We build small assembly robots and sell them through dealers, whose customers place and inspect parts on crowded benches.
We need a compact six-axis articulated arm, supplied with a holder for a distance probe as its first tool.

1. Volume: 1,500 a year.
2. Reach 505 mm to the wrist centre. Payload 4 kg including tooling, its centre up to 80 mm ahead of the tool face and 50 mm off its axis.
3. Turn at least ±150° on its base. Every joint must manage 270°/s and the arm must return to a point within ±0.03 mm.
4. Mass at most 32 kg. Shoulder and upper arm at most 220 mm wide, because stations stand close together.
5. Existing benches have four M8 threads on a 135 mm square and two 6 mm pins 144 mm apart, 49 mm ahead of the base axis. Tools fit ISO 9409-1-31.5-4-M5.
6. It must hold a loaded pose when power fails, and know its position after a weekend switched off.
7. Our cabinet supplies 200 V servo power, 24 V for brakes and a 5 V encoder bus through one 40-pole connector at the rear.
8. The forearm needs ten signal lines, and air at 0.4 MPa for two double-acting grippers and one blow-off. No leads or hoses outside between bench and forearm.
9. Indoor use behind a fence, IP40.
10. The probe is a 15 mm cylinder, 59 mm long. Its tip must stand at least 100 mm from the tool face.
11. Dealers' fitters use hand tools. Parts that wear should be reachable without parting the arm at its joints.
12. Manufacturing cost under €9,000, with at most €300,000 for tooling.
13. We are a machining and assembly shop. We buy in castings and mouldings, and can't make precision gears or motor windings.

---

**What the far end asks of each joint**

I split the reach almost evenly: 250 mm of upper arm and 255 mm of forearm, with the forearm line 10 mm off the elbow axis. Stretched out, that gives 250 + √(255² + 10²) = 505.2 mm. The tool face is 70 mm beyond the wrist centre, so the load's centre is 150 mm ahead of J5 and 50 mm to the side.

At J5 the load makes 4 × 9.81 × 0.158 = 6.2 N m, and the wrist's own weight brings this to about 6.5. At J3 it makes 4 × 9.81 × 0.413 = 16.2 N m, and I estimate 8 more for the links. At J2 it is 26.0 N m plus about 29 for the links, so 55.

Repeatability settles the gearing. At 505 mm, 0.03 mm is 12 seconds of arc. A good planetary gearbox with one minute of backlash would lose 0.15 mm. I buy strain wave units with crossed-roller output bearings for all six axes, which also respects the shop's limit on gears.

**Where six motors can hide**

J1's motor stands upright in the base. J2's lies on its own axis inside the upper arm's hub. Motor and reducer are 76 + 32 = 108 mm long, and the reducer's output bolts to the left shoulder cheek. With the motor outside that cheek, the shoulder would grow from 193 to about 270 mm, against 220 allowed.

On the elbow axis the same layout fails. The J3 motor is 91 mm long and its flat reducer 19, but on that axis the arm's two bosses stand only 90 mm apart, and the harness must cross there too. So the motor lies across the upper arm, 125.2 mm from the elbow, and drives through a toothed belt. This also brings its weight nearer J2. J5 is arranged likewise, with its motor 82.4 mm behind the wrist. J4's motor sits 29.4 mm below the forearm line, because the harness needs the middle. J6's motor lies on its axis in the wrist.

| Joint | Motor | Total ratio | Rated torque | Standing load |
|---|---|---|---|---|
| J2 | 400 W | 100 | 67 N m | 55 |
| J3 | 200 W | 80 × 33/30 = 88 | 33 N m | 24 |
| J4 | 50 W | 50 × 32/20 = 80 | 8.9 N m | 6.5 |
| J5 | 50 W | 80 × 26/20 = 104 | 7.7 N m | 6.5 |
| J6 | 50 W | 50 | 3.5 N m | 2.0 |

J1 carries no standing load on a level bench. It has 400 W through 80:1.

All the ratios bring the motors to about 5,700 rpm at full joint speed. At 70 % efficiency, J2 has the power to lift its 55 N m at 400 × 0.7 / 55 = 5.1 rad/s, or 290°/s. J3, J4 and J5 come out higher.

The J3 belt is 6 mm wide. At the joint's 51 N m peak the motor gives 51 / (88 × 0.7) = 0.83 N m, which on a 14.3 mm pitch radius pulls 58 N. J4's belt, only 4 mm wide, has 26 / (80 × 0.7) / 0.00955 = 49 N, more for its width. Both must still be compared with the belt maker's rating. The belted reducers have their own input bearings, so this pull stays off the wave generators.

The forked joints J2, J3 and J5 have a reducer on the left and a thin ball bearing on a hollow steel pivot on the right. At the foot, J2's peak of 157 N m pulls 157 / 0.135 / 2 = 580 N on each of two M8 bolts.

**One path for the wiring**

Drives and belts keep to the left, the harness to the right. It rises through J1, crosses J2 and J3 through pivots with 44 mm bores, and enters the forearm through J4's hollow reducer. J1 therefore needs a hollow motor. I buy stators and rotors without frames and build them into our own turned housings. The J1 shaft has a 25 mm bore, with a 23 mm tube inside, bonded to the J1 output plate, to keep the cables off it. J2 uses the same motor with its hole capped, which saves a second design. At the nose the shaft's wall is only 2 mm, and 1.5 mm at its flat, so the wave generator is bonded on instead of held by a screw.

The J2, J3 and J6 motor leads flex in slack loops at least 335 mm long, gripped at both ends. A turn of 120° over 0.335 m is 358° a metre. The trunk is worse off: J1's 170° over about 0.36 m is 470° a metre, and J4's 270° over about 0.4 m is 675°. It needs longer loops, or cables and tubes rated for this.

Two small valves sit in the forearm under a manifold with five outlets. One air line feeds the valves and the second goes straight to the blow-off.

**Castings that open on one side**

The eight large structural pieces are A356 aluminium, cast in gravity dies, with sand cores where a hollow can't be drawn. Milling the upper arm from solid would start with a block of about 113 × 145 × 367 mm, or 16 kg. Pressure die casting can't take sand cores, and its dies would strain the tooling budget at 1,500 a year. Nominal walls are 7 mm in the base's drum and 4.5 mm in elbow and forearm, and the flowing outsides have up to 1.5° of draft.

Shoulder and upper arm each have a removable right cheek, because a closed fork would not let the next link and its drive in. One dowel locates each cheek, and a second in a slot only sets its angle, so the two holes can't fight over their spacing.

Nine PC-ABS mouldings cover the bays and the J2 bolts. Pivots, tool flange and J1 output plate are turned from C45 steel. Motor housings, pulleys and connector panel are 6061 aluminium, and the other flat plates are laser-cut steel.

**Building it and opening it again**

The motors are built on the bench. The J1 drive goes into the base, and the shoulder goes on top. The upper arm is filled on the bench with the J2 drive, the J3 drive and the elbow, then bolted to the left shoulder cheek, and the right cheek closes after it. Forearm, wrist and tool flange follow. The harness is threaded with bare contacts, which are clicked into their plugs afterwards. Then come the covers, with M3 screws from outside, and last the probe in its frame.

**Check against the brief**

- Volume: the dies, moulds and bar work suit 1,500 a year.
- Reach 505.2 mm: met. Payload 4 kg: met on standing torque at every joint; the moment ratings of the output bearings are still to be confirmed. The flat reducers at J3 and J5 work at their limits when starting and stopping, so the controller must be told the load and slow the arm to suit.
- Base turn ±170°, ±150° asked: met. Speed: met by the drives' ratings, with J5 the slowest at 327°/s; at full load to be tested, since the 290°/s worked out for J2 leaves little in hand. Repeatability: to be tested.
- Mass 27.4 kg of 32, with the probe and its frame: met. Width 193 mm at the shoulder and 152 at the upper arm: met.
- Bench and tool patterns (135 mm square; pins 144 mm apart, 49 mm ahead; 31.5-4-M5): met.
- Holding: met. The brakes give 200 N m at J2, 70 at J3, 24 at J4, 31 at J5 and 15 at J6. They sit on the motor shafts, so a broken belt at J3, J4 or J5 would let that joint fall. The manual must therefore have these three belts changed every 8,000 hours, which is two years of two shifts, and the arm propped before anyone reaches under it. Whether the belts last that long is still to be tested. Two lithium cells keep the encoders' turn counts. Even at 0.1 mA for each of the six, a 60-hour weekend takes only 6 × 0.1 × 60 = 36 mAh of one cell's 2,400: met.
- Cabinet connection: motors and brakes take 6 × (3 + 2) = 30 of the 40 poles. A pin list must show that the bus and service sockets fit the other ten.
- Signals (ten poles) and hidden wiring: met as drawn. Air: not shown yet. The room for each valve is 8 × 33 × 15 mm, smaller than usual for a double-solenoid type, so sourcing is open; if none fits, the forearm's valve bay must grow. The probe's own lead hangs outside, from forearm to tool.
- IP40: met as drawn, and to be tried with the 1 mm test wire. Only J1's gap and the left one at J2 lead into the housings; the others end blind at a reducer or a sealed bearing. At J1 a gap of 1 mm would be just the size of the wire, so the shoulder's skirt runs 181.5 − 181 = 0.5 mm above the base. Beside the arm on the left of J2 the gap is at least 1.5 mm, which lets the wire in. Behind it a lip in the shoulder's cheek, bored to 89 mm round the reducer's 88 mm body, leaves (89 − 88) / 2 = 0.5 mm. A rubbing seal there would take some of J2's small reserve of speed.
- Probe tip at 113 mm, at least 100 asked: met.
- Service: missed in part. The J3 and J5 belts and the cells are behind screwed covers, in reach of hand tools. The J4 belt encircles the harness, which must be drawn out first, and the reducers need their joints parted. I know no cheap cure for either: would you accept this for these two jobs?
- Cost and tooling: not costed; quotes must be totalled against €9,000 and €300,000. Gravity dies, frameless motors and a shared motor for J1 and J2 serve them.

Two further limits remain. In some poses J2 can bring the forearm against the base before its ±120° is used, which the controller must prevent. J4 and J6 have no hard stops. An overrun at J4 would wring the harness, so it needs a fail-safe limit in the controller or a stop.

design.py (build123d, millimetres) builds the pieces and their assembly, and ends with product, the parts list, where each made piece names the folder of its shop programs. Its other words: bodies: what moves as one, the first standing still; joins: how the copies of a body hold; joints: a tree, each at 0 in the pose drawn; stops: copies that meet at the end of a range; couples: gears, screws, belts and cables; cables: drawn only; order: each copy with the way it comes from, and how far; show: about six seconds of the product at work; stands: false if it is held, hung or bolted down; mounted: what a wall, door or bench holds; yearly: how many are made in a year; spec: the ratings, loads, sizes and flows of such a product; drives: what moves each axis; tools: tool points with their payload. Part 1 of 5:

FILE: design.py
"""Six-axis industrial arm: 505 reach, 4 payload, strain wave reducers and braked servo motors on every axis.

Each link is drawn in its own frame: x forward, y left, z up, with the upper arm upright and the forearm level.
Drives and belts lie on the left, the harness on the right.
"""

import math
from collections import namedtuple
from functools import cache
from itertools import pairwise

from build123d import *


# ---------------------------------------------------------------- axes
SHOULDER_HEIGHT, UPPER_ARM, ELBOW_OFFSET, FOREARM, FLANGE = 345, 250, 10, 255, 70
POSE = {"J1": -120, "J2": -14, "J3": 105, "J4": 180, "J5": 92, "J6": 27}
TRAVEL = {"J1": (-170, 170), "J2": (-120, 120), "J3": (-120, 151), "J4": (-270, 270), "J5": (-120, 120), "J6": (-360, 360)}
OVERRUN = {"J2": 1, "J3": 0.5}  # from the controller's limits to the hard stops
FORE, AFT, LEFT, RIGHT, UP, DOWN = (Vector(v) for v in ((1, 0, 0), (-1, 0, 0), (0, 1, 0), (0, -1, 0), (0, 0, 1), (0, 0, -1)))

# ---------------------------------------------------------------- holes and patterns
PITCH = {2: 0.4, 2.5: 0.45, 3: 0.5, 4: 0.7, 5: 0.8, 6: 1, 8: 1.25, 10: 1, 16: 1.5, 27: 1.5}
CLEARANCE = {2: 2.4, 2.5: 2.9, 3: 3.4, 4: 4.5, 5: 5.5, 6: 6.6}
COUNTERBORE = {2.5: 5, 3: 6.5, 4: 8, 5: 10, 6: 11}
DRILL_POINT, LEAD_IN, SLIP, WIDE_SLIP, CLOSE_SLIP, BEARING_FIT = 140, 0.5, 0.04, 0.12, 0.02, 0.008
# kind: tap, drill, ream, sink (flat counterbore), cone (countersink), seat (bored fit with a lead-in), recess (milled circle)
Holes = namedtuple("Holes", "kind d depth way mouths")
# A milled pocket: its outline as (u, v, corner radius) on the floor plane, and its height above that floor
Pocket = namedtuple("Pocket", "floor corners height")
# A milled track about a joint's axis, in which a stop lug or pin runs: it is sunk along way into the side face at level, from one angle to another
Track = namedtuple("Track", "centre radius width first last level way depth")


def ring(diameter, count, first=0, centre=(0, 0)):
    turns = [math.radians(first + 360 * k / count) for k in range(count)]
    return [(centre[0] + diameter / 2 * math.cos(t), centre[1] + diameter / 2 * math.sin(t)) for t in turns]


def grid(across, along, centre=(0, 0)):
    return [(centre[0] + i * across / 2, centre[1] + j * along / 2) for i, j in ((1, 1), (-1, 1), (-1, -1), (1, -1))]


def oblong(across, along, radius, centre=(0, 0)):
    return [(u, v, radius) for u, v in grid(across, along, centre)]


def holes(kind, d, depth, way, level, spots=((0, 0),)):
    """Holes that start on the face at this level and run along way. Spots are (y, z), (x, z) or (x, y)."""
    axis = [abs(c) for c in way].index(1)
    return Holes(kind, d, depth, way, [Vector(*spot[:axis], level, *spot[axis:]) for spot in spots])


def side(y):
    """The plane of a side view at y: sketches in (x, z), extruded to the right."""
    return Plane((0, y, 0), x_dir=FORE, z_dir=RIGHT)


def across(x):
    """The plane of an end view at x: sketches in (y, z), extruded forward."""
    return Plane((x, 0, 0), x_dir=LEFT, z_dir=FORE)


def stop_track(axis, centre, radius, width, runner, middle, span, level, way, depth):
    """Its ends meet a runner of this width, which reaches span degrees to each side of middle, just past the axis's range."""
    beyond = OVERRUN[axis] + span - math.degrees((width - runner) / 2 / radius)
    return Track(centre, radius, width, middle - TRAVEL[axis][1] - beyond, middle - TRAVEL[axis][0] + beyond, level, way, depth)


def facing(at, way, x_dir=None):
    return Location(Plane(at, x_dir=x_dir, z_dir=way))


# ---------------------------------------------------------------- motors
Bearing = namedtuple("Bearing", "name bore outside width")
B686, B698, B6705, B6805 = Bearing("686", 6, 13, 5), Bearing("698", 8, 19, 6), Bearing("6705", 25, 32, 4), Bearing("6805", 25, 37, 7)
B6704, B6806, B6807, B6810 = Bearing("6704", 20, 27, 4), Bearing("6806", 30, 42, 7), Bearing("6807", 35, 47, 7), Bearing("6810", 50, 65, 7)
Motor = namedtuple("Motor", "watts d stator_d rotor_d stack bearing seal_d seal_w hollow nose_d nose pilot_d tie tie_length face_screw face_circle brake encoder")
LARGE = Motor(400, 82, 70, 43, 30, B6806, 37, 4, 25, 29, 17, 64, 3, 30, None, None, 15, 10)
MEDIUM = Motor(200, 50, 40, 22, 46, B698, 14, 4, 0, 8, 12, 24, 2.5, 30, 3, 34, 16, 10)
SMALL = Motor(50, 38, 30, 16, 26, B686, 12, 3, 0, 6, 16, 18, 2, 25, 2.5, 26, 15, 10)
PILOT, FLAT, AIR_GAP, MOTOR_FLANGE, END_FLOAT = 1.5, 0.5, 0.4, 7, 1
# A wave washer, squeezed from its free height to END_FLOAT, lies behind each rear bearing and preloads both bearings of its motor
Washer = namedtuple("Washer", "outside inside thickness free newtons grams")
WASHERS = {LARGE: Washer(41.5, 36, 0.4, 2.5, 36, 1), MEDIUM: Washer(18.5, 14.5, 0.2, 1.7, 22, 0.2), SMALL: Washer(12.6, 10, 0.12, 1.7, 9.5, 0.05)}
WAVES, WAVE_PRESS = 3, 0.2  # it is drawn this far into each of the two faces that it presses on
SEAL_TIP_D, SEAL_TIP = 27, 7  # a hollow shaft ends in the seal of its reducer's bore, so that no grease runs down it
PLUG_W, PLUG_L, PLUG_H, PLUG_NECK = 10, 14, 7, 4
WINDING_GAP, BRAKE_LEAD, SLEEVE_BORE, EARTH_FACE = 1.5, 3, 2.4, 0.5  # air between the 200 V end windings and all metal; sleeved hole for the brake's leads; spot face under the earth lug
REGISTER, ENCODER_BASE, ENCODER_LID, ENCODER_SCREW = 1.5, 3, 2.4, 2  # the end bell centres the brake, and the brake the encoder, each on a register this high
FLAT_START, END_SCREW = PILOT + 1.2, 2.5
Levels = namedtuple("Levels", "bearing wall spigot rim bell brake tail")


def levels(m):
    """Faces along a motor, from its mounting face at z = 0 back to the encoder's lid."""
    bearing = PILOT - m.seal_w - 1
    wall = bearing - m.bearing.width
    spigot = wall - m.stack - 2
    bell = spigot - m.bearing.width - 1.5
    return Levels(bearing, wall, spigot, spigot - 2, bell, bell - m.brake, bell - m.brake - m.encoder)


def tie_spots(m):
    return ring((m.d + m.stator_d) / 2, 3, 60)


def encoder_spots(m):
    return ring((m.d + m.stator_d) / 2, 2, 90)


# ---------------------------------------------------------------- strain wave reducers with crossed-roller bearings
Reducer = namedtuple("Reducer", "size d flange body_d length circle count screw cup_d out_d out_h out_circle out_count out_screw out_bore mouth hub_d wall")
SIZE_25 = Reducer(25, 110, 8, 88, 32, 100, 8, 5, 63, 72, 14, 58, 10, 5, SEAL_TIP_D + 0.1, LARGE.pilot_d, 38, 2.5)
SIZE_20 = Reducer(20, 90, 6, 72, 19, 81, 8, 4, 51, 60, 10, 48, 10, 4, 0, B6805.outside, B6805.bore, 2.5)
SIZE_17 = Reducer(17, 80, 6, 63, 29, 72, 6, 4, 44, 52, 12, 40, 6, 4, 21, B6805.outside, B6805.bore, 2.5)
SIZE_14 = Reducer(14, 70, 5, 56, 17, 63, 6, 3, 36, 48, 7, 36, 8, 3, 0, B6704.outside, B6704.bore, 4)
SIZE_11 = Reducer(11, 48, 5, 34, 18, 41, 4, 3, 28, 24, 7, 14, 6, 3, 6, 14.4, 14, 2.5)
HOLLOW_SHAFT, HOLLOW_SEAT, HOLLOW_BORE, O_RING_D, O_RING_CORD = 32.3, 24, 20, 72, 1.5
PROUD, OUT_SEAT, OUT_PIN, OUT_PIN_LENGTH, OUT_PIN_DEPTH = 3, 2.5, 3, 8, 5  # an output stands proud of its ring by more than it enters its link; a pin clocks it there
OUT_PIN_HOLE = OUT_PIN + CLOSE_SLIP  # open through the link, so the pin is set in retaining compound
WIDE_PIN_HOLE = OUT_PIN + 0.1  # on the J1 plate and the tool flange the register is turned and the pin hole milled, so the hole has play for both, which the compound fills
FLANGE_SEAL = (7, 1)  # bore and cord of the O-ring round the open bore of the J6 output
# The three belted units carry their belt's pull on an input shaft in two sealed bearings: one in the ring, on a boss of this height, and one in the output
INPUT_BEARING, INPUT_BOSS = {SIZE_20: B6805, SIZE_17: B6805, SIZE_14: B6704}, {SIZE_20: 7.4, SIZE_17: 18, SIZE_14: 0}
TIP_BEARING = {SIZE_20: B686, SIZE_17: B6705, SIZE_14: B686}


def ring_spots(g, centre=(0, 0)):
    return ring(g.circle, g.count, 180 / g.count, centre)


def out_spots(g, centre=(0, 0)):
    """The screws of an output; on the smallest the pin takes the place of one."""
    return ring(g.out_circle, g.out_count, 0, centre)[g is SIZE_11:]


def pin_spot(g, centre=(0, 0), hand=1):
    return ring(g.out_circle, 1, 0 if g is SIZE_11 else hand * 540 / g.out_count, centre)


# ---------------------------------------------------------------- S3M belt stages
BELT_PITCH, PITCH_LINE, BELT_BACK, GROOVE_W, GROOVE_DEPTH, RIM_T, RIM_H = 3, 0.38, 1.1, 2, 1.15, 0.8, 1.3
# A pulley stands on z = 0: hub, then rim and teeth, or teeth and rim. The two rims of a stage lie on opposite sides of its belt
# Its first set screw bears on the flat, a second square to it; they sit in the hub, or among the teeth where the hub is too low
Pulley = namedtuple("Pulley", "teeth width hub_d hub bore rim_on_top set_screws screw screw_circle")
J3_DRIVER, J3_WHEEL = Pulley(30, 6.6, 19, 2.6, 8, False, (8, 6), 3, None), Pulley(33, 6.6, 24, 0.5, 8, True, (), 3, 17)
SMALL_DRIVER = Pulley(20, 4.6, 13, 6.4, 6, False, (4,), 3, None)
J4_WHEEL, J5_WHEEL = Pulley(32, 4.6, 31, 6, HOLLOW_SEAT, False, (4, 3), 3, None), Pulley(26, 4.6, 19, 0.4, 6, True, (), 2.5, 13)
J3_CENTRES, J3_LEAN, J4_CENTRES, J5_CENTRES = 125.2, 12, 29.4, 82.4
PLATE_T, SLOT_PLAY = 2.5, 3
# Motor plates: u along the belt toward the driven pulley, v across
SMALL_PLATE, SMALL_PLATE_SLOTS = oblong(32, 55, 5, (1, 0)), [(6, 23), (6, -23)]
J3_PLATE = [(39, 26, 5), (27, 26, 3), (21, 20, 5), (-10, 21, 12), (-22, 8, 12), (-16, -35, 5), (-3, -35, 5), (8, -26, 5), (39, -26, 5)]
J3_PLATE_SLOTS = [(32, 20.5), (32, -20.5), (-9, -30)]


def tip_radius(p):
    return p.teeth * BELT_PITCH / (2 * math.pi) - PITCH_LINE


def pulley_top(p):
    return p.hub + RIM_T + p.width


# ---------------------------------------------------------------- hollow pivots opposite the reducers
Stub = namedtuple("Stub", "bearing bore pilot_d pilot flange_d flange circle")
BIG_STUB, SMALL_STUB = Stub(B6810, 44, 55, 8, 70, 4, 63), Stub(B6807, 30, 48, 5, 63, 2.5, 56)
J1_TUBE, J4_TUBE = (23, 0.5, 129), (18, 0.5, 72)  # outside, wall, length; each stands 1 clear of its hollow shaft
BUSH_WALL, BUSH_LENGTH, BUSH_LIP = 1, 4.5, 1
LINES = {"J1": 5, "J2": 5, "J3": 5, "J4": 4, "J5": 4, "J6": 4, "bus": 3, "signal": 4, "air": 4, "direct air": 4}  # leads and tubes of the harness
# The harness packs to 14.4, 12 and 11 where the rubber-lined clips and the grommet hold it: each is smaller than that, and the J4 tube closes the oversize grommet
CLIP_T, CLIP_LINER, CLIP_W, CLIP_FOOT, LARGE_CLIP, SMALL_CLIP, GROMMET, GROMMET_OVER = 0.6, 0.8, 10, 5, 14, 11.5, 10.4, 0.4
COUPLING = (22, 10, 7)  # in-line plug and socket of a motor's lead
# A lead that flexes between its coupling and its motor is held by a clip after the one and a steel tie round the other, both tighter than it by LEAD_GRIP
LEAD_GRIP, TIE_W, TIE_T, TIE_HEAD = 0.5, 4.6, 0.4, (6, 6, 3)
# What lies under each motor's tie, and at which angle from its plug: the encoder bus too, wherever it comes over a joint with no clip before the encoder
WRIST_BUS = 150
TIED = {"J2": [("J2", 0), ("bus", 60)], "J3": [("J3", 0)], "J4": [("J4", 0), ("bus", 90), ("bus", 270)], "J5": [("bus", 140)], "J6": [("J6", 0), ("bus", WRIST_BUS)]}
LEAD_CLIP, WRIST_LEAD_CLIP, LEAD_CLIP_LEAN = LINES["J2"] - LEAD_GRIP, LINES["J6"] - LEAD_GRIP, 15
COVER_WALL, COVER_SEAT, DOWEL, DOWEL_LENGTH = 2.2, 2.2, 4, 10
DOWEL_SLOT = (5, DOWEL + CLOSE_SLIP, 1.6, 4.5)  # length, width, corner and depth of the slot for a cheek's second dowel


def dowel_slot(dowels, level):
    """A right cheek is located by its first dowel, and only clocked by the second, whose slot points at the first."""
    ((u, v), (x, z)), (*size, depth) = dowels, DOWEL_SLOT
    return Pocket(Plane((x, level - depth, z), x_dir=(x - u, 0, z - v), z_dir=LEFT), oblong(*size), depth + 1)


# ---------------------------------------------------------------- base
FOOT, FOOT_CORNER, FOOT_R, FOOT_H, FOOT_STEP, BOLT_SQUARE, PIN_X, PIN_SPAN = 160, 77, 5, 16, 11, 135, 49, 144
DRUM_LOW, DRUM_TOP, BASE_H, BASE_WALL, FOOT_DRAFT = 79, 86.5, 181, 7, 0.7
BOX_HALF, BOX_REAR, BOX_FRONT, BOX_BOTTOM, BOX_REAR_H, BOX_FRONT_H, BOX_CROWN = 69.5, -145, -27, 3, 160, 178, 6
SCOOP, SCOOP_TOP = [(-34, 84, 0), (-68, 50, 12.5), (-98, 84, 0)], 76
STOP_X, STOP_SEAT = -98, 179
DECK, DECK_T, DECK_RIM, DECK_BORE, FLOOR_OPENING = 139, 12, 11, 86, 142
BOTTOM_D, BOTTOM_T, BOTTOM_RECESS, BOTTOM_SPOTS = 152, 3, 3.5, [ring(136, 12)[k] for k in (1, 5, 7, 11)]
BASE_CLIP_X, CLIP_POST = -37, 15
POST_AT = (BASE_CLIP_X, -LARGE_CLIP / 2 - CLIP_FOOT)
OUTPUT_D, OUTPUT_T, OUTPUT_CIRCLE = 146, 11.5, 130
J1_FACE = DECK + MOTOR_FLANGE
OUTPUT_Z = J1_FACE + SIZE_25.length - OUT_SEAT
SIDE_REAR_X = -132
SIDE_PLATE_T, SIDE_SPOTS = 1.5, [(-78, 155), (SIDE_REAR_X, 154), (SIDE_REAR_X, 17), (-101, 17)]
SIDE_RELIEF = 2  # the threads start this far under the thin plate, so that its screws have the length to stretch and keep their preload
SIDE_PLATE = [(-72, 161, 5), (-140, 159, 5), (-140, 10, 5), (-95, 10, 5), (-95, 79, 5), (-72, 79, 5)]
SIDE_WINDOW = [(-77, 148, 6), (-129, 148, 6), (-129, 72, 6), (-107, 72, 6), (-107, 86, 3), (-77, 86, 6)]  # a finger passes beside one cell and below the other
HOLDER_AT, HOLDER_WEB = (-107, 117), 42
HOLDER_SPOTS, CELL_PITCH = [(HOLDER_AT[0], HOLDER_AT[1] + i * 15) for i in (-1, 1)], 15.2  # the screws lie between the cells
PANEL_T, PANEL_PAD, PANEL_WINDOW = 5, 2.5, oblong(116, 132, 8, (0, 82))
PANEL_FACE = BOX_REAR - PANEL_T
PANEL_SPOTS = [(63, 10), (-63, 10), (63, 92), (-64, 92), (63, 153), (-63, 153), (24, 157)]
PANEL_FRAME, PANEL_BOSS_D, PANEL_BOSS = 10, 9, 14  # depth of the frame round the window, and the bosses that take its screw holes further in
PANEL_PADS = [oblong(30, 42, 3, (13, 84)), oblong(30, 32, 3, (13, 132))]
MAIN_AT, MAIN_FLANGE, MAIN_CUTOUT, MAIN_HOLES = (-33, 58), (52, 92), (36, 66), (36, 81)
USER_AT, SMALL_SOCKETS, AIR_AT, AIR_BLOCK = (17, 35), [(-19, 131), (-46, 131)], (55, 43), (22, 54, 16)
USER_SOCKET, SMALL_SOCKET = (27, 32, 28, 20), (16, 22, 18, 12)  # thread, flange, barrel, height
AIR_UNION, AIR_INLET = (10, 14, 12, 21), (5, 7, 10, 3.5)  # thread, across flats, height, length of thread
CELL, CELL_LEVEL = (14.3, 50.3), 10.2  # AA
AIR_PORTS, AIR_SCREWS = [(0, 12), (0, -17)], [(0, 22.5), (0, -2.5)]
BOARD_AT, BOARD, BOARD_HOLES, BOARD_T, SPACER = (13, 106), (40, 72), (22, 62), 1.6, 8
BOARD_PLUGS, EARTH_AT, LUG_T, LUG_REACH = {"main": (0, -22), "bus": (0, 0), "cell A": (-4, 22), "cell B": (4, 22)}, (-26, 112), 1.5, 13
BASE_HOLES = {
    "bottom plate": holes("recess", BOTTOM_D + 0.5, BOTTOM_RECESS, UP, 0),
    "bottom screws": holes("tap", 3, 8, UP, BOTTOM_RECESS, BOTTOM_SPOTS),
    "floor bolts": holes("drill", 10, FOOT_STEP + 1, UP, 0, grid(BOLT_SQUARE, BOLT_SQUARE)),
    "locating pins": holes("ream", 6, FOOT_H + 5, UP, 0, [(PIN_X, PIN_SPAN / 2), (PIN_X, -PIN_SPAN / 2)]),
    "J1 seat": holes("seat", SIZE_25.d, DECK_RIM, DOWN, DECK + DECK_RIM),
    "J1 screws": holes("tap", 5, DECK_T + 2, DOWN, DECK, ring_spots(SIZE_25)),
    "driver holes": holes("drill", 10, DECK_T + 1, DOWN, DECK, ring(OUTPUT_CIRCLE, 6)),
    "stop seat": holes("sink", 20, 2, DOWN, STOP_SEAT + 2, [(STOP_X, 0)]),
    "stop bolt": holes("tap", 8, 14, DOWN, STOP_SEAT, [(STOP_X, 0)]),
    "panel screws": holes("tap", 4, 8.2, FORE, BOX_REAR, PANEL_SPOTS),
    "side reliefs": holes("sink", CLEARANCE[3], SIDE_RELIEF, RIGHT, BOX_HALF - SIDE_PLATE_T, SIDE_SPOTS),
    "side screws": holes("tap", 3, 6.5, RIGHT, BOX_HALF - SIDE_PLATE_T - SIDE_RELIEF, SIDE_SPOTS),
    "holder screws": holes("tap", 3, 7.5, RIGHT, HOLDER_WEB, HOLDER_SPOTS),
}
SIDE_RECESS = Pocket(side(BOX_HALF - SIDE_PLATE_T), SIDE_PLATE, -SIDE_PLATE_T - 0.5)
PANEL_HOLES = {
    "edge screws": holes("drill", CLEARANCE[4], PANEL_T + 1, FORE, PANEL_FACE, PANEL_SPOTS),
    "main socket": holes("tap", 4, PANEL_T + 2, FORE, PANEL_FACE, grid(*MAIN_HOLES, MAIN_AT)),
    "user socket": holes("tap", 27, PANEL_T + 3.5, FORE, PANEL_FACE, [USER_AT]),
    "small sockets": holes("tap", 16, PANEL_T + 3.5, FORE, PANEL_FACE, SMALL_SOCKETS),
    "air block": holes("tap", 4, PANEL_T + 2, FORE, PANEL_FACE, [(AIR_AT[0] + y, AIR_AT[1] + z) for y, z in AIR_SCREWS]),
    "air tubes": holes("drill", 10.5, PANEL_T + 1, FORE, PANEL_FACE, [(AIR_AT[0] + y, AIR_AT[1] + z) for y, z in AIR_PORTS]),
    "earth": holes("tap", 4, PANEL_T + 2, AFT, BOX_REAR, [EARTH_AT]),
    "spacers": holes("tap", 2.5, 4.3, AFT, BOX_REAR, grid(*BOARD_HOLES, BOARD_AT)),
}
AIR_HOLES = {
    "ports": holes("tap", 10, AIR_BLOCK[2] + 2.5, DOWN, AIR_BLOCK[2], AIR_PORTS),  # M10 x 1 push-in fittings
    "screws": holes("drill", CLEARANCE[4], AIR_BLOCK[2] + 1, DOWN, AIR_BLOCK[2], AIR_SCREWS),
}

# ---------------------------------------------------------------- shoulder
# A row of a flowing body: x, z, tilt of the section, reach to the front, rear, left and right, fullness (0 round, 1 square) front and rear
SHOULDER_ROWS = [(0, 176, 0, 86.5, 86.5, 86.5, 86.5, 0, 0), (0, 202, 0, 86.5, 86.5, 86.5, 86.5, 0, 0), (0, 209, 0, 86, 79, 86.5, 86.5, 0.01, 0.08),
                 (0, 215, 0, 85.5, 66, 86.5, 86.5, 0.03, 0.3), (0, 226, 0, 84.5, 54.5, 86.5, 86.5, 0.06, 0.48), (0, 245, 0, 82, 51, 86.5, 86.5, 0.15, 0.55),
                 (0, 268, 0, 77, 53.5, 86.5, 86.5, 0.32, 0.6), (0, 295, 0, 72, 62, 87, 87, 0.55, 0.68), (0, 325, 0, 68.5, 67, 88, 88, 0.8, 0.82),
                 (0, SHOULDER_HEIGHT, 0, 68, 68, 88, 88, 0.87, 0.87)]
SHOULDER_ROOM = [(0, 200, 0, 79, 58, 79, 79, 0, 0.2), (0, 222, 0, 77.5, 47, 79, 79, 0.05, 0.4), (0, 245, 0, 75, 44.5, 79, 79, 0.15, 0.5), (0, 268, 0, 70, 47, 79, 79, 0.3, 0.55),
                 (0, 295, 0, 65, 55, 80, 80, 0.5, 0.65), (0, 325, 0, 62, 60.5, 81, 81, 0.75, 0.78), (0, SHOULDER_HEIGHT, 0, 61.5, 61.5, 81, 81, 0.82, 0.82)]
SKIRT, CHEEK, CHEEK_SPLIT, SHOULDER_WALL, SHOULDER_FLANGE = 181.5, 55, 203, 6, 14  # the skirt runs 0.5 above the base, which keeps a 1 mm wire out
SADDLE, SADDLE_R, SADDLE_BLEND, EDGE_R = [(-130, 181), (-55, 209), (12, 268), (66, 264), (120, 222)], 60, 16, 5
LUG, LUG_HALF = [(80, 183, 0), (96, 183, 2), (96, 195, 4), (80, 214, 0)], 8
PAD, PAD_FACE, PAD_PITCH, LEFT_PAD_AT, RIGHT_PAD, RIGHT_PAD_AT = (47, 24), 87.5, 25, (-17, 207), (44, 17), (-8, 214)
DISC_R, DISC_AT, DISC_SEAT, DISC_APEX, DISC_SPHERE = 57.5, (0, SHOULDER_HEIGHT + 2), 83.5, 94, 215
DISC_SPOTS = [(0, SHOULDER_HEIGHT + 45), (42.5, SHOULDER_HEIGHT - 16), (-42.5, SHOULDER_HEIGHT - 16)]
J2_AT, J2_OUTPUT = (0, SHOULDER_HEIGHT), 77
J2_FACE, J2_RELIEF = J2_OUTPUT - SIZE_25.length, SIZE_25.body_d + 1
J2_LIP, J2_LIP_T = 59.5, 4.5  # a lip in the left cheek, beyond the heads of the ring's screws, runs 0.5 off the reducer's body and keeps a 1 mm wire out
J2_LUG_R, J2_LUG_W, J2_LUG_SPAN, J2_LUG_TOP = 48, 10, 8, -59  # on the arm's right cheek
J2_TRACK = stop_track("J2", J2_AT, J2_LUG_R, J2_LUG_W + 2, J2_LUG_W, 90, J2_LUG_SPAN, -CHEEK, RIGHT, 4.5)
CHEEK_FLOOR, CHEEK_SEAM, CHEEK_BAND = -63, -78, 225
CHEEK_BOLTS, CHEEK_DOWELS, CHEEK_WINDOW = [(-44, 211), (25, 211), (50, 212), (53, 246)], [(41, 230), (-26, 220)], oblong(32, 24, 11.5, (9, 240))
SHOULDER_COVER_ROWS = [(0, 262, 0, 36, 36, 22.5, 22.5, 0.25), (0, 290, 0, 48, 48, 22.5, 22.5, 0.28), (0, 325, 0, 60, 60, 22.5, 22.5, 0.3), (0, SHOULDER_HEIGHT, 0, 62, 62, 22.5, 22.5, 0.3)]
SHOULDER_COVER_SPOTS = [(20, 397), (-46, 376), (55, 340), (-50, 312), (38, 280), (-28, 252)]
SHOULDER_CLIP_AT, SHOULDER_EARTH_AT, SHOULDER_COUPLINGS = (3, 280), (-24, 276), [(42.5, SHOULDER_HEIGHT), (-42.5, SHOULDER_HEIGHT)]
SHOULDER_HOLES = {
    "J1 plate": holes("seat", OUTPUT_D, OUTPUT_Z + OUTPUT_T - SKIRT, UP, SKIRT),
    "J1 screws": holes("tap", 5, 11.5, UP, OUTPUT_Z + OUTPUT_T, ring(OUTPUT_CIRCLE, 6)),
    "cover seat": holes("recess", 2 * DISC_R + 0.6, 6, RIGHT, DISC_SEAT + 6, [DISC_AT]),
    "cover screws": holes("tap", 3, 9, RIGHT, DISC_SEAT, DISC_SPOTS),
    "J2 screws": holes("drill", CLEARANCE[5], 9, RIGHT, DISC_SEAT, out_spots(SIZE_25, J2_AT)),
    "lifting eye": holes("tap", 8, 12, RIGHT, PAD_FACE, ring(PAD_PITCH, 2, 0, LEFT_PAD_AT)),
    "J2 pin": holes("ream", OUT_PIN_HOLE, 8, LEFT, J2_OUTPUT, pin_spot(SIZE_25, J2_AT, -1)),
    "J2 relief": holes("recess", J2_RELIEF, J2_OUTPUT - OUT_SEAT - J2_LIP, LEFT, J2_LIP, [J2_AT]),  # bores the lip and faces the boss behind it
    "J2 seat": holes("seat", SIZE_25.out_d, OUT_SEAT, LEFT, J2_OUTPUT - OUT_SEAT, [J2_AT]),
    "cheek bolts": holes("tap", 6, SHOULDER_FLANGE + 2, LEFT, -CHEEK, CHEEK_BOLTS),
    "cheek dowels": holes("ream", DOWEL, 7, LEFT, -CHEEK, CHEEK_DOWELS),
}
CHEEK_HOLES = {
    "stub face": holes("recess", BIG_STUB.flange_d + 2, 2, LEFT, CHEEK_FLOOR - 2, [J2_AT]),
    "stub seat": holes("seat", BIG_STUB.pilot_d, BIG_STUB.pilot + 0.5, LEFT, CHEEK_FLOOR, [J2_AT]),
    "stub screws": holes("tap", 3, 9.5, LEFT, CHEEK_FLOOR, ring(BIG_STUB.circle, 4, 45, J2_AT)),
    "clip": holes("tap", 3, 6, LEFT, CHEEK_FLOOR - 1, [(SHOULDER_CLIP_AT[0] + LARGE_CLIP / 2 + CLIP_FOOT, SHOULDER_CLIP_AT[1])]),
    "earth": holes("tap", 4, 5.6, LEFT, CHEEK_FLOOR - 1, [SHOULDER_EARTH_AT]),
    "bolt heads": holes("sink", COUNTERBORE[6], 24, LEFT, CHEEK_FLOOR - 24, CHEEK_BOLTS),
    "bolts": holes("drill", CLEARANCE[6], 9, LEFT, CHEEK_FLOOR, CHEEK_BOLTS),
    "cover screws": holes("tap", 3, 7, LEFT, CHEEK_SEAM, SHOULDER_COVER_SPOTS),
    "lifting eye": holes("tap", 8, 12, LEFT, -PAD_FACE, ring(PAD_PITCH, 2, 0, RIGHT_PAD_AT)),
    "pad's middle": holes("tap", 6, 10, LEFT, -PAD_FACE, [RIGHT_PAD_AT]),
    "dowel": holes("ream", DOWEL, 6, RIGHT, -CHEEK, CHEEK_DOWELS[:1]),
}
CHEEK_SLOT = dowel_slot(CHEEK_DOWELS, -CHEEK)

# ---------------------------------------------------------------- upper arm, from J2
ARM_ROWS = [(0, 0, 25, 65.5, 65.5, 54, 54, 0.97), (-7, 15, 25, 63, 64, 54, 54, 0.97), (-16, 34, 23, 57.5, 58, 54, 54, 0.95), (-24, 56, 15, 51, 51, 54, 54, 0.92),
            (-30, 84, 5, 48, 48, 54, 54, 0.88), (-32, 105, 0, 47.5, 47, 56.5, 56.5, 0.88), (-31, 135, -6, 48, 47.5, 69, 69, 0.94), (-24, 170, -12, 49, 49, 73, 73, 0.97),
            (-13, 208, -16, 50, 50.5, 73, 73, 0.97), (-5.8, 231, -17, 52, 52, 73, 73, 0.97), (0, UPPER_ARM, -17, 52, 52, 73, 73, 0.97)]
ARM_COVER_ROWS = [(-30.5, 139, -7, 42.5, 42.5, 10, 10, 0.62), (-24, 170, -12, 44.5, 44.5, 10, 10, 0.62), (-13, 208, -16, 46, 46, 10, 10, 0.62), (0, UPPER_ARM, -17, 48, 48, 10, 10, 0.62)]
ARM_COVER_SPOTS = [(39, 263), (-33, 275), (21, 195), (-52, 211), (5, 136), (-66, 142)]
ARM_SEAM, ARM_SPLIT, BLADE, BAY_FLOOR, ELBOW_BOSS, ELBOW_BOSS_R, ARM_WALL = 67.5, -45, 53, 59.5, 45, 49.5, 5.5
ARM_PAD = [(BLADE + 0.3, 9, 42), (56.5, 5, 42.5), (61, 2.2, 43), (ARM_SEAM + 2, 0, 43)]  # under a cover's foot: y, drop, radius
# The web falls away at the back, where the corners of the rolled forearm pass
WEB, WEB_RADII, WEB_BLEND, WEB_EDGE = [(-120, 69), (-44, 155), (7, 182.5), (9, 80), (60, 50)], (30, 20, 60), 7, 4
J3_AT, J3_FACE, J3_CLOCK, J3_PLATE_SEAT, BELT_FLOOR, STUB_SEAT, HUB_FACE = (0, UPPER_ARM), 56, 35, 58.5, 61, -53, 54
J3_MOTOR_AT = (-J3_CENTRES * math.sin(math.radians(J3_LEAN)), UPPER_ARM - J3_CENTRES * math.cos(math.radians(J3_LEAN)))
J3_MOUNT = facing((J3_MOTOR_AT[0], J3_PLATE_SEAT, J3_MOTOR_AT[1]), LEFT, (-J3_MOTOR_AT[0], 0, UPPER_ARM - J3_MOTOR_AT[1]))
ARM_BOLTS, ARM_DOWELS, ARM_BOLT_SEAT = [(54, 17), (32, -46), (-34, -45), (-58, 12), (7, 76), (-64, 84), (-14, 161)], [(0, -58), (-68, 66)], -49
ARM_WINDOW, ARM_CLIP_AT, J3_PLUG = oblong(40, 36, 10, (-30, 123)), (-26, 155), 13
J3_STOP_R, J3_STOP, J3_STOP_LENGTH, J3_STOP_OUT = 41, 8, 14, 4.5  # pin in the elbow housing
J3_STOP_TIGHT, J3_STOP_FLOOR, J3_STOP_VENT = 0.02, 3.5, 2.5  # it is pressed down to the floor of a blind P7 bore, which sets how far it stands out
J3_TRACK = stop_track("J3", J3_AT, J3_STOP_R, J3_STOP + 1, J3_STOP, 90, 0, ARM_SPLIT, RIGHT, 4)
ARM_HOLES = {
    "J2 seat": holes("seat", SIZE_25.d, HUB_FACE - J2_FACE + MOTOR_FLANGE, RIGHT, HUB_FACE),
    "J2 screws": holes("tap", 5, 14, RIGHT, J2_FACE - MOTOR_FLANGE, ring_spots(SIZE_25)),
    "J3 seat": holes("seat", SIZE_20.d, J3_FACE - ELBOW_BOSS, LEFT, ELBOW_BOSS, [J3_AT]),
    "J3 heads": holes("sink", COUNTERBORE[4], ARM_SEAM - BELT_FLOOR, RIGHT, ARM_SEAM, ring(SIZE_20.circle, SIZE_20.count, J3_CLOCK, J3_AT)),
    "J3 screws": holes("drill", CLEARANCE[4], BELT_FLOOR - J3_FACE + 1, RIGHT, BELT_FLOOR, ring(SIZE_20.circle, SIZE_20.count, J3_CLOCK, J3_AT)),
    "motor plate": Holes("tap", 4, 8, RIGHT, [(J3_MOUNT * Pos(u, v)).position for u, v in J3_PLATE_SLOTS]),
    "cover screws": holes("tap", 3, 7, RIGHT, ARM_SEAM, ARM_COVER_SPOTS),
    "cheek bolts": holes("tap", 5, 10, LEFT, ARM_SPLIT, ARM_BOLTS),
    "cheek dowels": holes("ream", DOWEL, 7, LEFT, ARM_SPLIT, ARM_DOWELS),
}
ARM_CHEEK_HOLES = {
    "J2 bearing": holes("seat", B6810.outside + CLOSE_SLIP, B6810.width, LEFT, -HUB_FACE),
    "stub face": holes("recess", BIG_STUB.flange_d + 1, ARM_SEAM + STUB_SEAT, LEFT, -ARM_SEAM, [J3_AT]),
    "stub seat": holes("seat", BIG_STUB.pilot_d, BIG_STUB.pilot + 0.5, LEFT, STUB_SEAT, [J3_AT]),
    "stub screws": holes("tap", 3, 9.5, LEFT, STUB_SEAT, ring(BIG_STUB.circle, 4, 45, J3_AT)),
    "clip seat": holes("recess", 22, 1, LEFT, -BAY_FLOOR, [(ARM_CLIP_AT[0] - SMALL_CLIP / 2, ARM_CLIP_AT[1])]),
    "clip": holes("tap", 3, 6, LEFT, 1 - BAY_FLOOR, [(ARM_CLIP_AT[0] - SMALL_CLIP / 2 - CLIP_FOOT, ARM_CLIP_AT[1])]),
    "bolt heads": holes("sink", COUNTERBORE[5], 12, LEFT, ARM_BOLT_SEAT - 12, ARM_BOLTS),
    "bolts": holes("drill", CLEARANCE[5], 5, LEFT, ARM_BOLT_SEAT, ARM_BOLTS),
    "cover screws": holes("tap", 3, 7, LEFT, -ARM_SEAM, ARM_COVER_SPOTS),
    "dowel": holes("ream", DOWEL, 5, RIGHT, ARM_SPLIT, ARM_DOWELS[:1]),
}
ARM_CHEEK_SLOT = dowel_slot(ARM_DOWELS, ARM_SPLIT)

# ---------------------------------------------------------------- elbow housing, on the J4 line above J3
ELBOW_ROWS = [(-46, 0, 90, 36, 46, 42, 42, 0.76), (-5, 0, 90, 45, 46, 47, 45, 0.74), (35, 0, 90, 45.5, 46, 51, 47, 0.7), (80, 0, 90, 45.5, 45.5, 51.5, 47, 0.68), (125, 0, 90, 45.5, 45.5, 51.5, 47, 0.68)]
ELBOW_REAR, ELBOW_FRONT, ELBOW_HALF, ELBOW_DISC_R, ELBOW_BELLY, ELBOW_WALL = -41, 120, 44, 48, -47.5, 4.5
ELBOW_HUB_D = 116  # the two hubs on J3 keep a full wall behind the steps that clear the upper arm's bosses
ELBOW_J3, J3_OUTPUT, J4_OUTPUT, J4_MOTOR_FACE = (0, -ELBOW_OFFSET), J3_FACE - SIZE_20.length, 123.5, 52
J4_FACE = J4_OUTPUT - SIZE_17.length
J4_MOUNT = facing((J4_MOTOR_FACE, 0, -J4_CENTRES), FORE, UP)
J3_STOP_AT, J3_STOP_DEPTH = ring(2 * J3_STOP_R, 1, 0, ELBOW_J3), J3_STOP_LENGTH - J3_STOP_OUT
ACCESSORY_AT, ACCESSORY_PAD, ACCESSORY_FLOOR, ACCESSORY_PITCH = (39, 2.5), (22, 44), 44, 20
REAR_COVER, REAR_COVER_AT, BELLY_COVER, BELLY_COVER_AT = (65, 78, 18), (0, -5), (106, 65, 14.5), (13, 0)
CHUCK_WAY = 16.4  # the rear window is scalloped in line with the motor plate's two threads, for the spot facer, a slim drill extension and the driver
MOTOR_PAD, PAD_FACER, PAD_STOCK, PAD_RISE = 11, 14, 1.5, 1  # the plate lies on a faced pad round each thread, clear of the cast wall, which keeps the two pulleys parallel
MOTOR_PAD_SPOTS = [(spot.Y, spot.Z) for spot in ((J4_MOUNT * Pos(u, v)).position for u, v in SMALL_PLATE_SLOTS)]
REAR_SPOTS, BELLY_SPOTS = grid(53, 66, REAR_COVER_AT), grid(88, 53, (BELLY_COVER_AT[0] + 3, 0))
ELBOW_HOLES = {
    "J4 mouth": holes("recess", SIZE_17.d + 1.4, ELBOW_FRONT - J4_FACE - 6, AFT, ELBOW_FRONT),
    "J4 seat": holes("seat", SIZE_17.d, 6, AFT, J4_FACE + 6),
    "J4 screws": holes("tap", 4, 11.5, AFT, J4_FACE, ring_spots(SIZE_17)),
    "J3 recess": holes("recess", SIZE_20.body_d + 2, ELBOW_HALF - J3_OUTPUT - OUT_SEAT, RIGHT, ELBOW_HALF, [ELBOW_J3]),
    "J3 seat": holes("seat", SIZE_20.out_d, OUT_SEAT, RIGHT, J3_OUTPUT + OUT_SEAT, [ELBOW_J3]),
    "J3 pin": holes("ream", OUT_PIN_HOLE, 6, RIGHT, J3_OUTPUT, pin_spot(SIZE_20, ELBOW_J3)),
    "J3 stop": holes("seat", J3_STOP - J3_STOP_TIGHT, J3_STOP_DEPTH, LEFT, -ELBOW_HALF, J3_STOP_AT),
    "J3 stop's vent": holes("drill", J3_STOP_VENT, J3_STOP_FLOOR + 1, LEFT, J3_STOP_DEPTH - ELBOW_HALF, J3_STOP_AT),
    "J3 screws": holes("drill", CLEARANCE[4], 6, RIGHT, J3_OUTPUT, out_spots(SIZE_20, ELBOW_J3)),
    "J3 bearing": holes("seat", B6810.outside + CLOSE_SLIP, B6810.width, LEFT, -ELBOW_HALF, [ELBOW_J3]),
    "accessory": holes("tap", 5, 10, DOWN, ACCESSORY_FLOOR, ring(ACCESSORY_PITCH, 2, 90, ACCESSORY_AT)),
    "rear screws": holes("tap", 3, 7, FORE, ELBOW_REAR, REAR_SPOTS),
    "belly screws": holes("tap", 3, 7, UP, ELBOW_BELLY, BELLY_SPOTS),
    "motor pads": holes("sink", PAD_FACER, PAD_STOCK, FORE, J4_MOTOR_FACE + PLATE_T - PAD_STOCK, MOTOR_PAD_SPOTS),
    "motor plate": holes("tap", 4, 10.5, FORE, J4_MOTOR_FACE + PLATE_T, MOTOR_PAD_SPOTS),
}
ACCESSORY_POCKET = Pocket(Plane.XY.offset(ACCESSORY_FLOOR), oblong(*ACCESSORY_PAD, 10, ACCESSORY_AT), 3)

# ---------------------------------------------------------------- forearm, on the J4 line
FORK_ROWS = [(116, 0, 90, 45.5, 45.5, 52, 47, 0.7), (190, 0, 90, 45.5, 45.5, 51, 46, 0.8), (FOREARM, 0, 90, 45.5, 45.5, 50, 45, 0.88)]
FORK_COVER_ROWS = [(116, 0, 90, 39.5, 39.5, 10.8, 10.8, 0.62), (190, 0, 90, 41.5, 41.5, 10.7, 10.7, 0.62), (FOREARM, 0, 90, 43, 43, 10.6, 10.6, 0.62)]
FORK_COVER_SPOTS = [(294, 0), (234, 38), (234, -38), (126.5, 33), (126.5, -33)]
FORK_REAR, FORK_LEFT, FORK_RIGHT, JAW_LEFT, JAW_RIGHT, FORK_WALL = 121, 41, -36.5, 26.5, -29, 4.5
FORK_BULKHEAD, FORK_COUPLING_AT = J4_OUTPUT + 5, (207, -9)
THROAT, THROAT_FLAT, THROAT_LIP, BULGE_EDGE = 199, 29, 187, 5
BULGE_TOP, BULGE, BULGE_FOOT = -51.5, [(134, 25, 8), (134, -29, 8), (208, -29, 26.5), (208, 25, 26.5)], [(129.5, 30, 9), (129.5, -33, 9), (235, -34, 32), (235, 32, 32)]
J5_AT, J5_SEAT, J5_MOTOR_FACE, LEFT_BAY, STUB_FLOOR = (FOREARM, 0), 35, 30, 36.5, -34
J5_FACE = J5_SEAT + SIZE_14.flange
J5_OUTPUT = J5_FACE - SIZE_14.length
J5_MOUNT = facing((FOREARM - J5_CENTRES, J5_MOTOR_FACE, 0), LEFT, FORE)
MANIFOLD_AT, MANIFOLD_SEAT, MANIFOLD_TOP, MANIFOLD_BLOCK = (143, 7), 41, (21, 52, 4), (17, 34, 16)
OUTLETS = [*grid(9, 10, (0, -1.5)), (0, 10.5)]
VALVE, VALVE_PITCH, VALVE_SCREWS, VALVE_PORTS, DIRECT_Y = (8, 33, 15), 8.4, 27, grid(9, 10), 9.5
ELBOW_FITTING = (3, 8, 5.5, 12, 2.8)  # thread, body, height of the tube, reach, length of thread
SIGNAL_AT, SIGNAL_SEAT, SIGNAL_FLANGE, SIGNAL_HOLES, SIGNAL_THREAD, SIGNAL_EXIT = (172.5, 14), 43, 25, 19, (16, 5.6, 11), (34, 25)
THROAT_PLATE, THROAT_SPOTS = (52, 56, 1), [(19, 22), (-21, -22)]

FORK_HOLES = {
    "J4 seat": holes("seat", SIZE_17.out_d, J4_OUTPUT - FORK_REAR, FORE, FORK_REAR),
    "J4 screws": holes("drill", CLEARANCE[4], 6, FORE, J4_OUTPUT, out_spots(SIZE_17)),
    "J4 pin": holes("ream", OUT_PIN_HOLE, 6, FORE, J4_OUTPUT, pin_spot(SIZE_17)),
    "cable tube": holes("ream", J4_TUBE[0] + 0.05, 7, FORE, J4_OUTPUT),
    "J5 flange": holes("recess", SIZE_14.d + 0.6, FORK_LEFT - J5_SEAT, RIGHT, FORK_LEFT, [J5_AT]),
    "J5 seat": holes("seat", SIZE_14.body_d, J5_SEAT - JAW_LEFT + 0.5, RIGHT, J5_SEAT, [J5_AT]),
    "J5 screws": holes("tap", 3, 10.5, RIGHT, J5_SEAT, ring_spots(SIZE_14, J5_AT)),
    "motor plate": Holes("tap", 4, 8.5, RIGHT, [(J5_MOUNT * Pos(u, v)).position for u, v in SMALL_PLATE_SLOTS]),
    "left cover": holes("tap", 3, 7, RIGHT, FORK_LEFT, FORK_COVER_SPOTS),
    "stub face": holes("recess", SMALL_STUB.flange_d + 1, STUB_FLOOR - FORK_RIGHT, LEFT, FORK_RIGHT, [J5_AT]),
    "stub seat": holes("seat", SMALL_STUB.pilot_d, SMALL_STUB.pilot + 0.5, LEFT, STUB_FLOOR, [J5_AT]),
    "stub screws": holes("tap", 3, 6.5, LEFT, STUB_FLOOR, ring(SMALL_STUB.circle, 4, 45, J5_AT)),
    "right cover": holes("tap", 3, 8.5, LEFT, FORK_RIGHT, FORK_COVER_SPOTS),
    "accessory": holes("tap", 3, 6, DOWN, 45.5, ring(20, 2, 90, (127, 0))),
    "manifold": holes("tap", 3, 7.5, DOWN, MANIFOLD_SEAT, ring(MANIFOLD_TOP[1] - 9, 2, 90, MANIFOLD_AT)),
    "signal bore": holes("drill", 16, 10, DOWN, SIGNAL_SEAT, [SIGNAL_AT]),
    "signal screws": holes("tap", 2.5, 8, DOWN, SIGNAL_SEAT, grid(SIGNAL_HOLES, SIGNAL_HOLES, SIGNAL_AT)),
    "throat screws": holes("tap", 3, 6.5, AFT, THROAT, THROAT_SPOTS),
}
FORK_POCKETS = {
    "motor plate": Pocket(side(J5_MOTOR_FACE), oblong(38, 58, 5, (FOREARM - J5_CENTRES + 1, 0)), J5_MOTOR_FACE - LEFT_BAY - 1),
    "manifold": Pocket(Plane.XY.offset(MANIFOLD_SEAT), oblong(MANIFOLD_TOP[0] + 0.6, MANIFOLD_TOP[1] + 0.6, 3.3, MANIFOLD_AT), 5),
    "valves": Pocket(Plane.XY.offset(MANIFOLD_SEAT - 8), oblong(MANIFOLD_BLOCK[0] + 1, MANIFOLD_BLOCK[1] + 1, 2.2, MANIFOLD_AT), 8),
    "signal": Pocket(Plane.XY.offset(SIGNAL_SEAT), oblong(SIGNAL_FLANGE + 1, SIGNAL_FLANGE + 1, 3.3, SIGNAL_AT), 3),
}
GALLERY = 4.5 - MANIFOLD_BLOCK[2]
MANIFOLD_HOLES = {
    "screws": holes("drill", CLEARANCE[3], MANIFOLD_TOP[2] + 1, DOWN, MANIFOLD_TOP[2], ring(MANIFOLD_TOP[1] - 9, 2, 90)),
    "outlets": holes("tap", 5, 6.5, DOWN, MANIFOLD_TOP[2], OUTLETS),
    "direct line": holes("drill", 2, MANIFOLD_TOP[2] - GALLERY + 0.5, DOWN, MANIFOLD_TOP[2], [(0, DIRECT_Y)]),
    "valve ports": holes("drill", 2, MANIFOLD_BLOCK[2] - 3, UP, -MANIFOLD_BLOCK[2], VALVE_PORTS),
    "valve feeds": holes("drill", 2.5, 5, UP, -MANIFOLD_BLOCK[2], ring(3.8, 2)),
    "valve screws": holes("tap", 2, 6, UP, -MANIFOLD_BLOCK[2], grid(VALVE_PITCH + 2, VALVE_SCREWS)),
    "inlet": holes("tap", 5, 4, LEFT, -MANIFOLD_BLOCK[1] / 2, [(0, GALLERY)]),
    "gallery": holes("drill", 2.5, MANIFOLD_BLOCK[1] / 2 + 1.5, LEFT, -MANIFOLD_BLOCK[1] / 2, [(0, GALLERY)]),
    "direct inlet": holes("tap", ELBOW_FITTING[0], MANIFOLD_BLOCK[0] / 2 - 0.5, AFT, MANIFOLD_BLOCK[0] / 2, [(DIRECT_Y, GALLERY)]),
}

# ---------------------------------------------------------------- wrist, from its centre
WRIST_R, WRIST_LEFT, WRIST_RIGHT, WRIST_REAR, NECK, NECK_HALF, WRIST_WALL = 43, 25.5, -28, -34, 34, 34, 5
CAP_R, CAP, CAP_SPOTS = 47, (51, 48), [(18.5, 18), (-21, 18), (-21, -18), (18.5, -18)]
NOSE_PLATE, NOSE_D, NOSE_END, NOSE_SPIGOT, NOSE_SPOTS = (51, 65, 13), 59, 60, 42, grid(39, 53)
J6_MOTOR_FACE, J6_FACE = NECK - 2, NECK + 6
J6_CLOCK = 25  # the motor's plug leans to the left, which gives its lead room to turn back to the J5 pivot
J6_MOUNT, J6_MOTOR_SPOTS = facing((J6_MOTOR_FACE, 0, 0), FORE, UP) * Rot(0, 0, -J6_CLOCK), ring(SMALL.face_circle, 4, 45 - J6_CLOCK)
LEAD_BAY = oblong(30, 15, 4, (-2, 17.5))  # in the rear wall, where the J6 lead turns back
J5_OUT_SPOTS = [spot for spot in out_spots(SIZE_14) if abs(spot[1]) > 1]  # the J6 motor lies over the other two
WRIST_HOLES = {
    "J5 seat": holes("seat", SIZE_14.out_d, WRIST_LEFT - J5_OUTPUT, RIGHT, WRIST_LEFT),
    "J5 pin": holes("ream", OUT_PIN_HOLE, 4, RIGHT, J5_OUTPUT, pin_spot(SIZE_14)),
    "J5 screws": holes("drill", CLEARANCE[3], 4.5, RIGHT, J5_OUTPUT, J5_OUT_SPOTS),
    "J5 bearing": holes("seat", B6807.outside + CLOSE_SLIP, B6807.width, LEFT, WRIST_RIGHT),
    "nose seat": holes("seat", NOSE_SPIGOT, 3, AFT, NECK),
    "nose screws": holes("tap", 3, 8, AFT, NECK, NOSE_SPOTS),
    "cap screws": holes("tap", 3, 7, FORE, WRIST_REAR, CAP_SPOTS),
}
NOSE_HOLES = {
    "J6 seat": holes("seat", SIZE_11.d, NOSE_END - J6_FACE, AFT, NOSE_END),
    "J6 screws": holes("tap", 3, 9.5, AFT, J6_FACE, ring(SIZE_11.circle, SIZE_11.count)),
    "motor heads": holes("sink", COUNTERBORE[2.5], 3, AFT, J6_FACE, J6_MOTOR_SPOTS),
    "motor screws": holes("drill", CLEARANCE[2.5], 6, AFT, J6_FACE - 3, J6_MOTOR_SPOTS),
    "motor pilot": holes("ream", SMALL.pilot_d, J6_FACE - J6_MOTOR_FACE + 1, AFT, J6_FACE),
    "corner screws": holes("drill", CLEARANCE[3], NOSE_PLATE[2] + 1, AFT, NECK + NOSE_PLATE[2], NOSE_SPOTS),
}

# Tool flange to ISO 9409-1-31.5-4-M5, along z from the reducer's output face; its bore is clear for 6 above the heads of its own screws
FLANGE_D, FLANGE_BORE, FLANGE_BORE_DEPTH, FLANGE_CIRCLE, FLANGE_SKIRT, FLANGE_RIM = 40, 20, 9.2, 31.5, 47, 7.5
FLANGE_T = FLANGE - J6_FACE - SIZE_11.length
FLANGE_HOLES = {
    "tool screws": holes("tap", 5, 7.5, DOWN, FLANGE_T, ring(FLANGE_CIRCLE, 4, 45)),
    "tool pin": holes("ream", 5, 5.5, DOWN, FLANGE_T, ring(FLANGE_CIRCLE, 1)),
    "J6 screws": holes("drill", CLEARANCE[3], 4, DOWN, FLANGE_T - FLANGE_BORE_DEPTH, out_spots(SIZE_11)),
    "J6 pin": holes("ream", WIDE_PIN_HOLE, 4, DOWN, FLANGE_T - FLANGE_BORE_DEPTH, pin_spot(SIZE_11)),
}

# ---------------------------------------------------------------- the user's probe in its frame, along z from the flange
FRAME_W, FRAME_BACK, FRAME_FRONT, FRAME_H, FRAME_T, FRAME_TIP, FRAME_WINDOW = 49, 23, -17, 77, 10, 28, 31
PROBE_D, PROBE_LOW, PROBE_TIP, PROBE_PLUG, PROBE_THREAD, LEAD_LEVEL = 15, 54, 113, 22, (8, 7), 41
FRAME_HOLES = {
    "screws": holes("drill", CLEARANCE[5], FRAME_T + 1, UP, 0, ring(FLANGE_CIRCLE, 4, 45)),
    "pin": holes("ream", 5, 7, UP, 0, ring(FLANGE_CIRCLE, 1)),
    "key holes": holes("drill", 6, FRAME_T + 1, DOWN, FRAME_H, ring(FLANGE_CIRCLE, 4, 45)),
    "probe": holes("ream", PROBE_D, FRAME_T + 2, DOWN, FRAME_H),
    "set screw": holes("tap", 4, -FRAME_FRONT - PROBE_D / 2 + 2, LEFT, FRAME_FRONT, [(0, FRAME_H - FRAME_T / 2)]),
}


# ================================================================ shapes that many pieces share
ROUND = [(1, 0), (1, 0.3314), (0.8657, 0.6314), (0.6314, 0.8657), (0.3314, 1), (0, 1)]
SQUARE = [(1, 0), (1, 0.9), (1, 1), (1, 1), (0.9, 1), (0, 1)]
DRAFT, FAR = 1.5, 600


def quarters(row, y):
    """The four curves of a section. Full sections lean in from the parting at y, for draft."""
    x, z, tilt, front, rear, left, right, full_front, full_rear = row
    forward, edges = Vector(math.cos(math.radians(tilt)), 0, math.sin(math.radians(tilt))), []
    for reach, full in ((front, full_front), (-rear, full_rear)):
        poles = [(a + (c - a) * full, b + (d - b) * full) for (a, b), (c, d) in zip(ROUND, SQUARE)]
        lean = math.tan(math.radians(DRAFT)) * full
        for width in (left, -right):
            edges.append(Edge.make_bezier(*[Vector(x, y + v * width, z) + forward * u * (reach - math.copysign(lean * v * width, reach)) for u, v in poles]))
    return edges


def even(rows, count):
    """Rows at even steps, on curves that pass through the given ones and never overshoot them."""
    steps = [math.hypot(math.dist(a[:2], b[:2]), a[3] - b[3], a[4] - b[4], a[5] - b[5]) for a, b in pairwise(rows)]
    rates = [[(v - u) / h for u, v in zip(a, b)] for (a, b), h in zip(pairwise(rows), steps)]
    slopes = [rates[0], *([2 * p * q / (p + q) if p * q > 0 else 0 for p, q in zip(a, b)] for a, b in pairwise(rates)), rates[-1]]
    out = []
    for i in range(count):
        s, k = i * sum(steps) / (count - 1), 0
        while k < len(steps) - 1 and s > steps[k]:
            s, k = s - steps[k], k + 1
        t, h = s / steps[k], steps[k]
        out.append([(1 + 2 * t) * (1 - t) ** 2 * a + t * (1 - t) ** 2 * h * p + t * t * (3 - 2 * t) * b + t * t * (t - 1) * h * q
                    for a, b, p, q in zip(rows[k], rows[k + 1], slopes[k], slopes[k + 1])])
    return out


def body(rows, count, barrels=(), wall=0, y=0):
    """A smooth solid lofted through rows, smaller by wall all round. The ends named in barrels (0, -1) close round about a joint's axis."""
    rows = even([(*r[:3], *(reach - wall for reach in r[3:7]), r[7], r[-1]) for r in rows], count)
    sections = [quarters(row, y) for row in rows]
    wires = [Wire([a, c.reversed(), d, b.reversed()]) for a, b, c, d in sections]
    faces = [face for face in Solid.make_loft(wires).faces() if face.geom_type != GeomType.PLANE]
    for end, inner in ((0, 1), (-1, -2)):
        centre = Vector(rows[end][0], 0, rows[end][1])
        outward = centre - Vector(rows[inner][0], 0, rows[inner][1])
        hub = Axis(centre, LEFT if (sections[end][0].position_at(0) - centre).cross(outward).Y > 0 else RIGHT)
        faces += [Face.revolve(edge, 180, hub) for edge in sections[end][:2]] if end in barrels else [Face(wires[end])]
    return Solid(Shell(faces)).fix()


def block(x=(-FAR, FAR), y=(-FAR, FAR), z=(-FAR, FAR)):
    low, high = zip(sorted(x), sorted(y), sorted(z))
    return Solid.make_box(*(b - a for a, b in zip(low, high)), Plane(low))


def rod(d, way, start, end, spot=(0, 0), end_d=None):
    """A cylinder, or a cone to end_d, between two levels along way."""
    mouth = holes("", d, 0, way, start, [spot]).mouths[0]
    plane = Plane(mouth, z_dir=Vector([abs(c) for c in way]) * (end - start))
    return Solid.make_cone(d / 2, end_d / 2, abs(end - start), plane) if end_d else Solid.make_cylinder(d / 2, abs(end - start), plane)


def outline(corners):
    """A flat face through (u, v, radius) corners."""
    face = Face(Wire.make_polygon([corner[:2] for corner in corners]))
    for u, v, *radius in corners:
        if radius and radius[0]:
            face = face.fillet_2d(radius[0], [face.vertices().sort_by_distance((u, v, 0))[0]])
    return face if face.normal_at().Z > 0 else -face


def grown(corners, by):
    """A counter-clockwise outline, larger all round."""
    out = []
    for a, b, c in zip([corners[-1], *corners], corners, [*corners[1:], corners[0]]):
        before, after = ((Vector(q[:2]) - Vector(p[:2])).normalized().cross(UP) for p, q in ((a, b), (b, c)))
        moved = Vector(b[:2]) + (before + after) * by / (1 + before.dot(after))
        out.append((moved.X, moved.Y, b[2] + math.copysign(by, before.cross(after).Z)))
    return out


def prism(plane, corners, height):
    return Solid.extrude(plane * outline(corners), plane.z_dir * height)


def chamfered(section):
    """The corners of a turned section; a third number breaks that corner by so much."""
    points = []
    for before, (r, z, *size), after in zip([section[-1], *section], section, [*section[1:], section[0]]):
        for other in (before, after) if size else (None,):
            step = size[0] / math.dist((r, z), other[:2]) if size else 0
            points.append((r + (other[0] - r) * step, z + (other[1] - z) * step) if size else (r, z))
    return points


def turned(section):
    """A solid of revolution about z through (radius, z) corners."""
    with BuildPart() as part:
        with BuildSketch(Plane.XZ):
            Polygon(*chamfered(section), align=None)
        revolve(axis=Axis.Z)
    return part.part


def drilled_depth(group):
    """How deep the drill's full diameter goes: three pitches past a thread, 1 past a reamer."""
    return group.depth + {"tap": 3 * PITCH.get(group.d, 0), "ream": 1}.get(group.kind, 0)


def drill_size(group):
    return round(group.d) - 0.2 if group.kind == "ream" else group.d - (PITCH[group.d] if group.kind == "tap" else 0)


def bow(radius, first, last):
    return Edge.make_three_point_arc(*(ring(2 * radius, 1, angle)[0] for angle in (first, (first + last) / 2, last)))


def track_face(track):
    with BuildSketch() as slot:
        SlotArc(bow(track.radius, track.first, track.last), track.width)
    return side(track.level) * Pos(track.centre) * slot.face()


def cutters(*groups):
    """The metal that these holes, pockets and tracks take away."""
    out = []
    for group in groups:
        if isinstance(group, Track):
            out.append(Solid.extrude(Pos(-group.way) * track_face(group), group.way * (group.depth + 1)))
            continue
        if isinstance(group, Pocket):
            out.append(prism(*group))
            continue
        r, core, bottom = group.d / 2, drill_size(group) / 2, drilled_depth(group)
        point = (0, bottom + core / math.tan(math.radians(DRILL_POINT / 2)))
        flat = [(r, 0), (r, group.depth), (0, group.depth)]
        stepped = [(r, 0), (r, group.depth), (core, group.depth), (core, bottom), point]
        wall = {"tap": stepped, "ream": stepped, "drill": [(r, 0), (r, bottom), point], "cone": [(r, 0), (0, r)],
                "seat": [(r + LEAD_IN, 0), (r, LEAD_IN), *flat[1:]]}.get(group.kind, flat)
        tool = turned([(0, -1), (wall[0][0], -1), *wall]).solid()
        out += [facing(mouth, group.way) * tool for mouth in group.mouths]
    return out


def d_bore(d, low, high):
    """The room for a shaft with a flat on its +x side."""
    return rod(d, UP, low, high) & block(x=(-FAR, d / 2 - FLAT))


def creases(solid, first, second):
    """The edges of a solid along which the surfaces of two others cross."""
    shells = first.shell(), second.shell()
    return [edge for edge in solid.edges() if all(shell.distance_to(edge.position_at(t)) < 0.001 for shell in shells for t in (0.2, 0.8))]


def softened(envelope, space, radius):
    """An envelope less a space, rounded where the two meet."""
    with BuildPart() as part:
        add(envelope)
        add(space, mode=Mode.SUBTRACT)
        fillet(creases(part.part, envelope, space), radius)
    return part.part


def lobes(d, way, start, end, spots, end_d=None):
    return [rod(d, way, start, end, spot, end_d) for spot in spots]
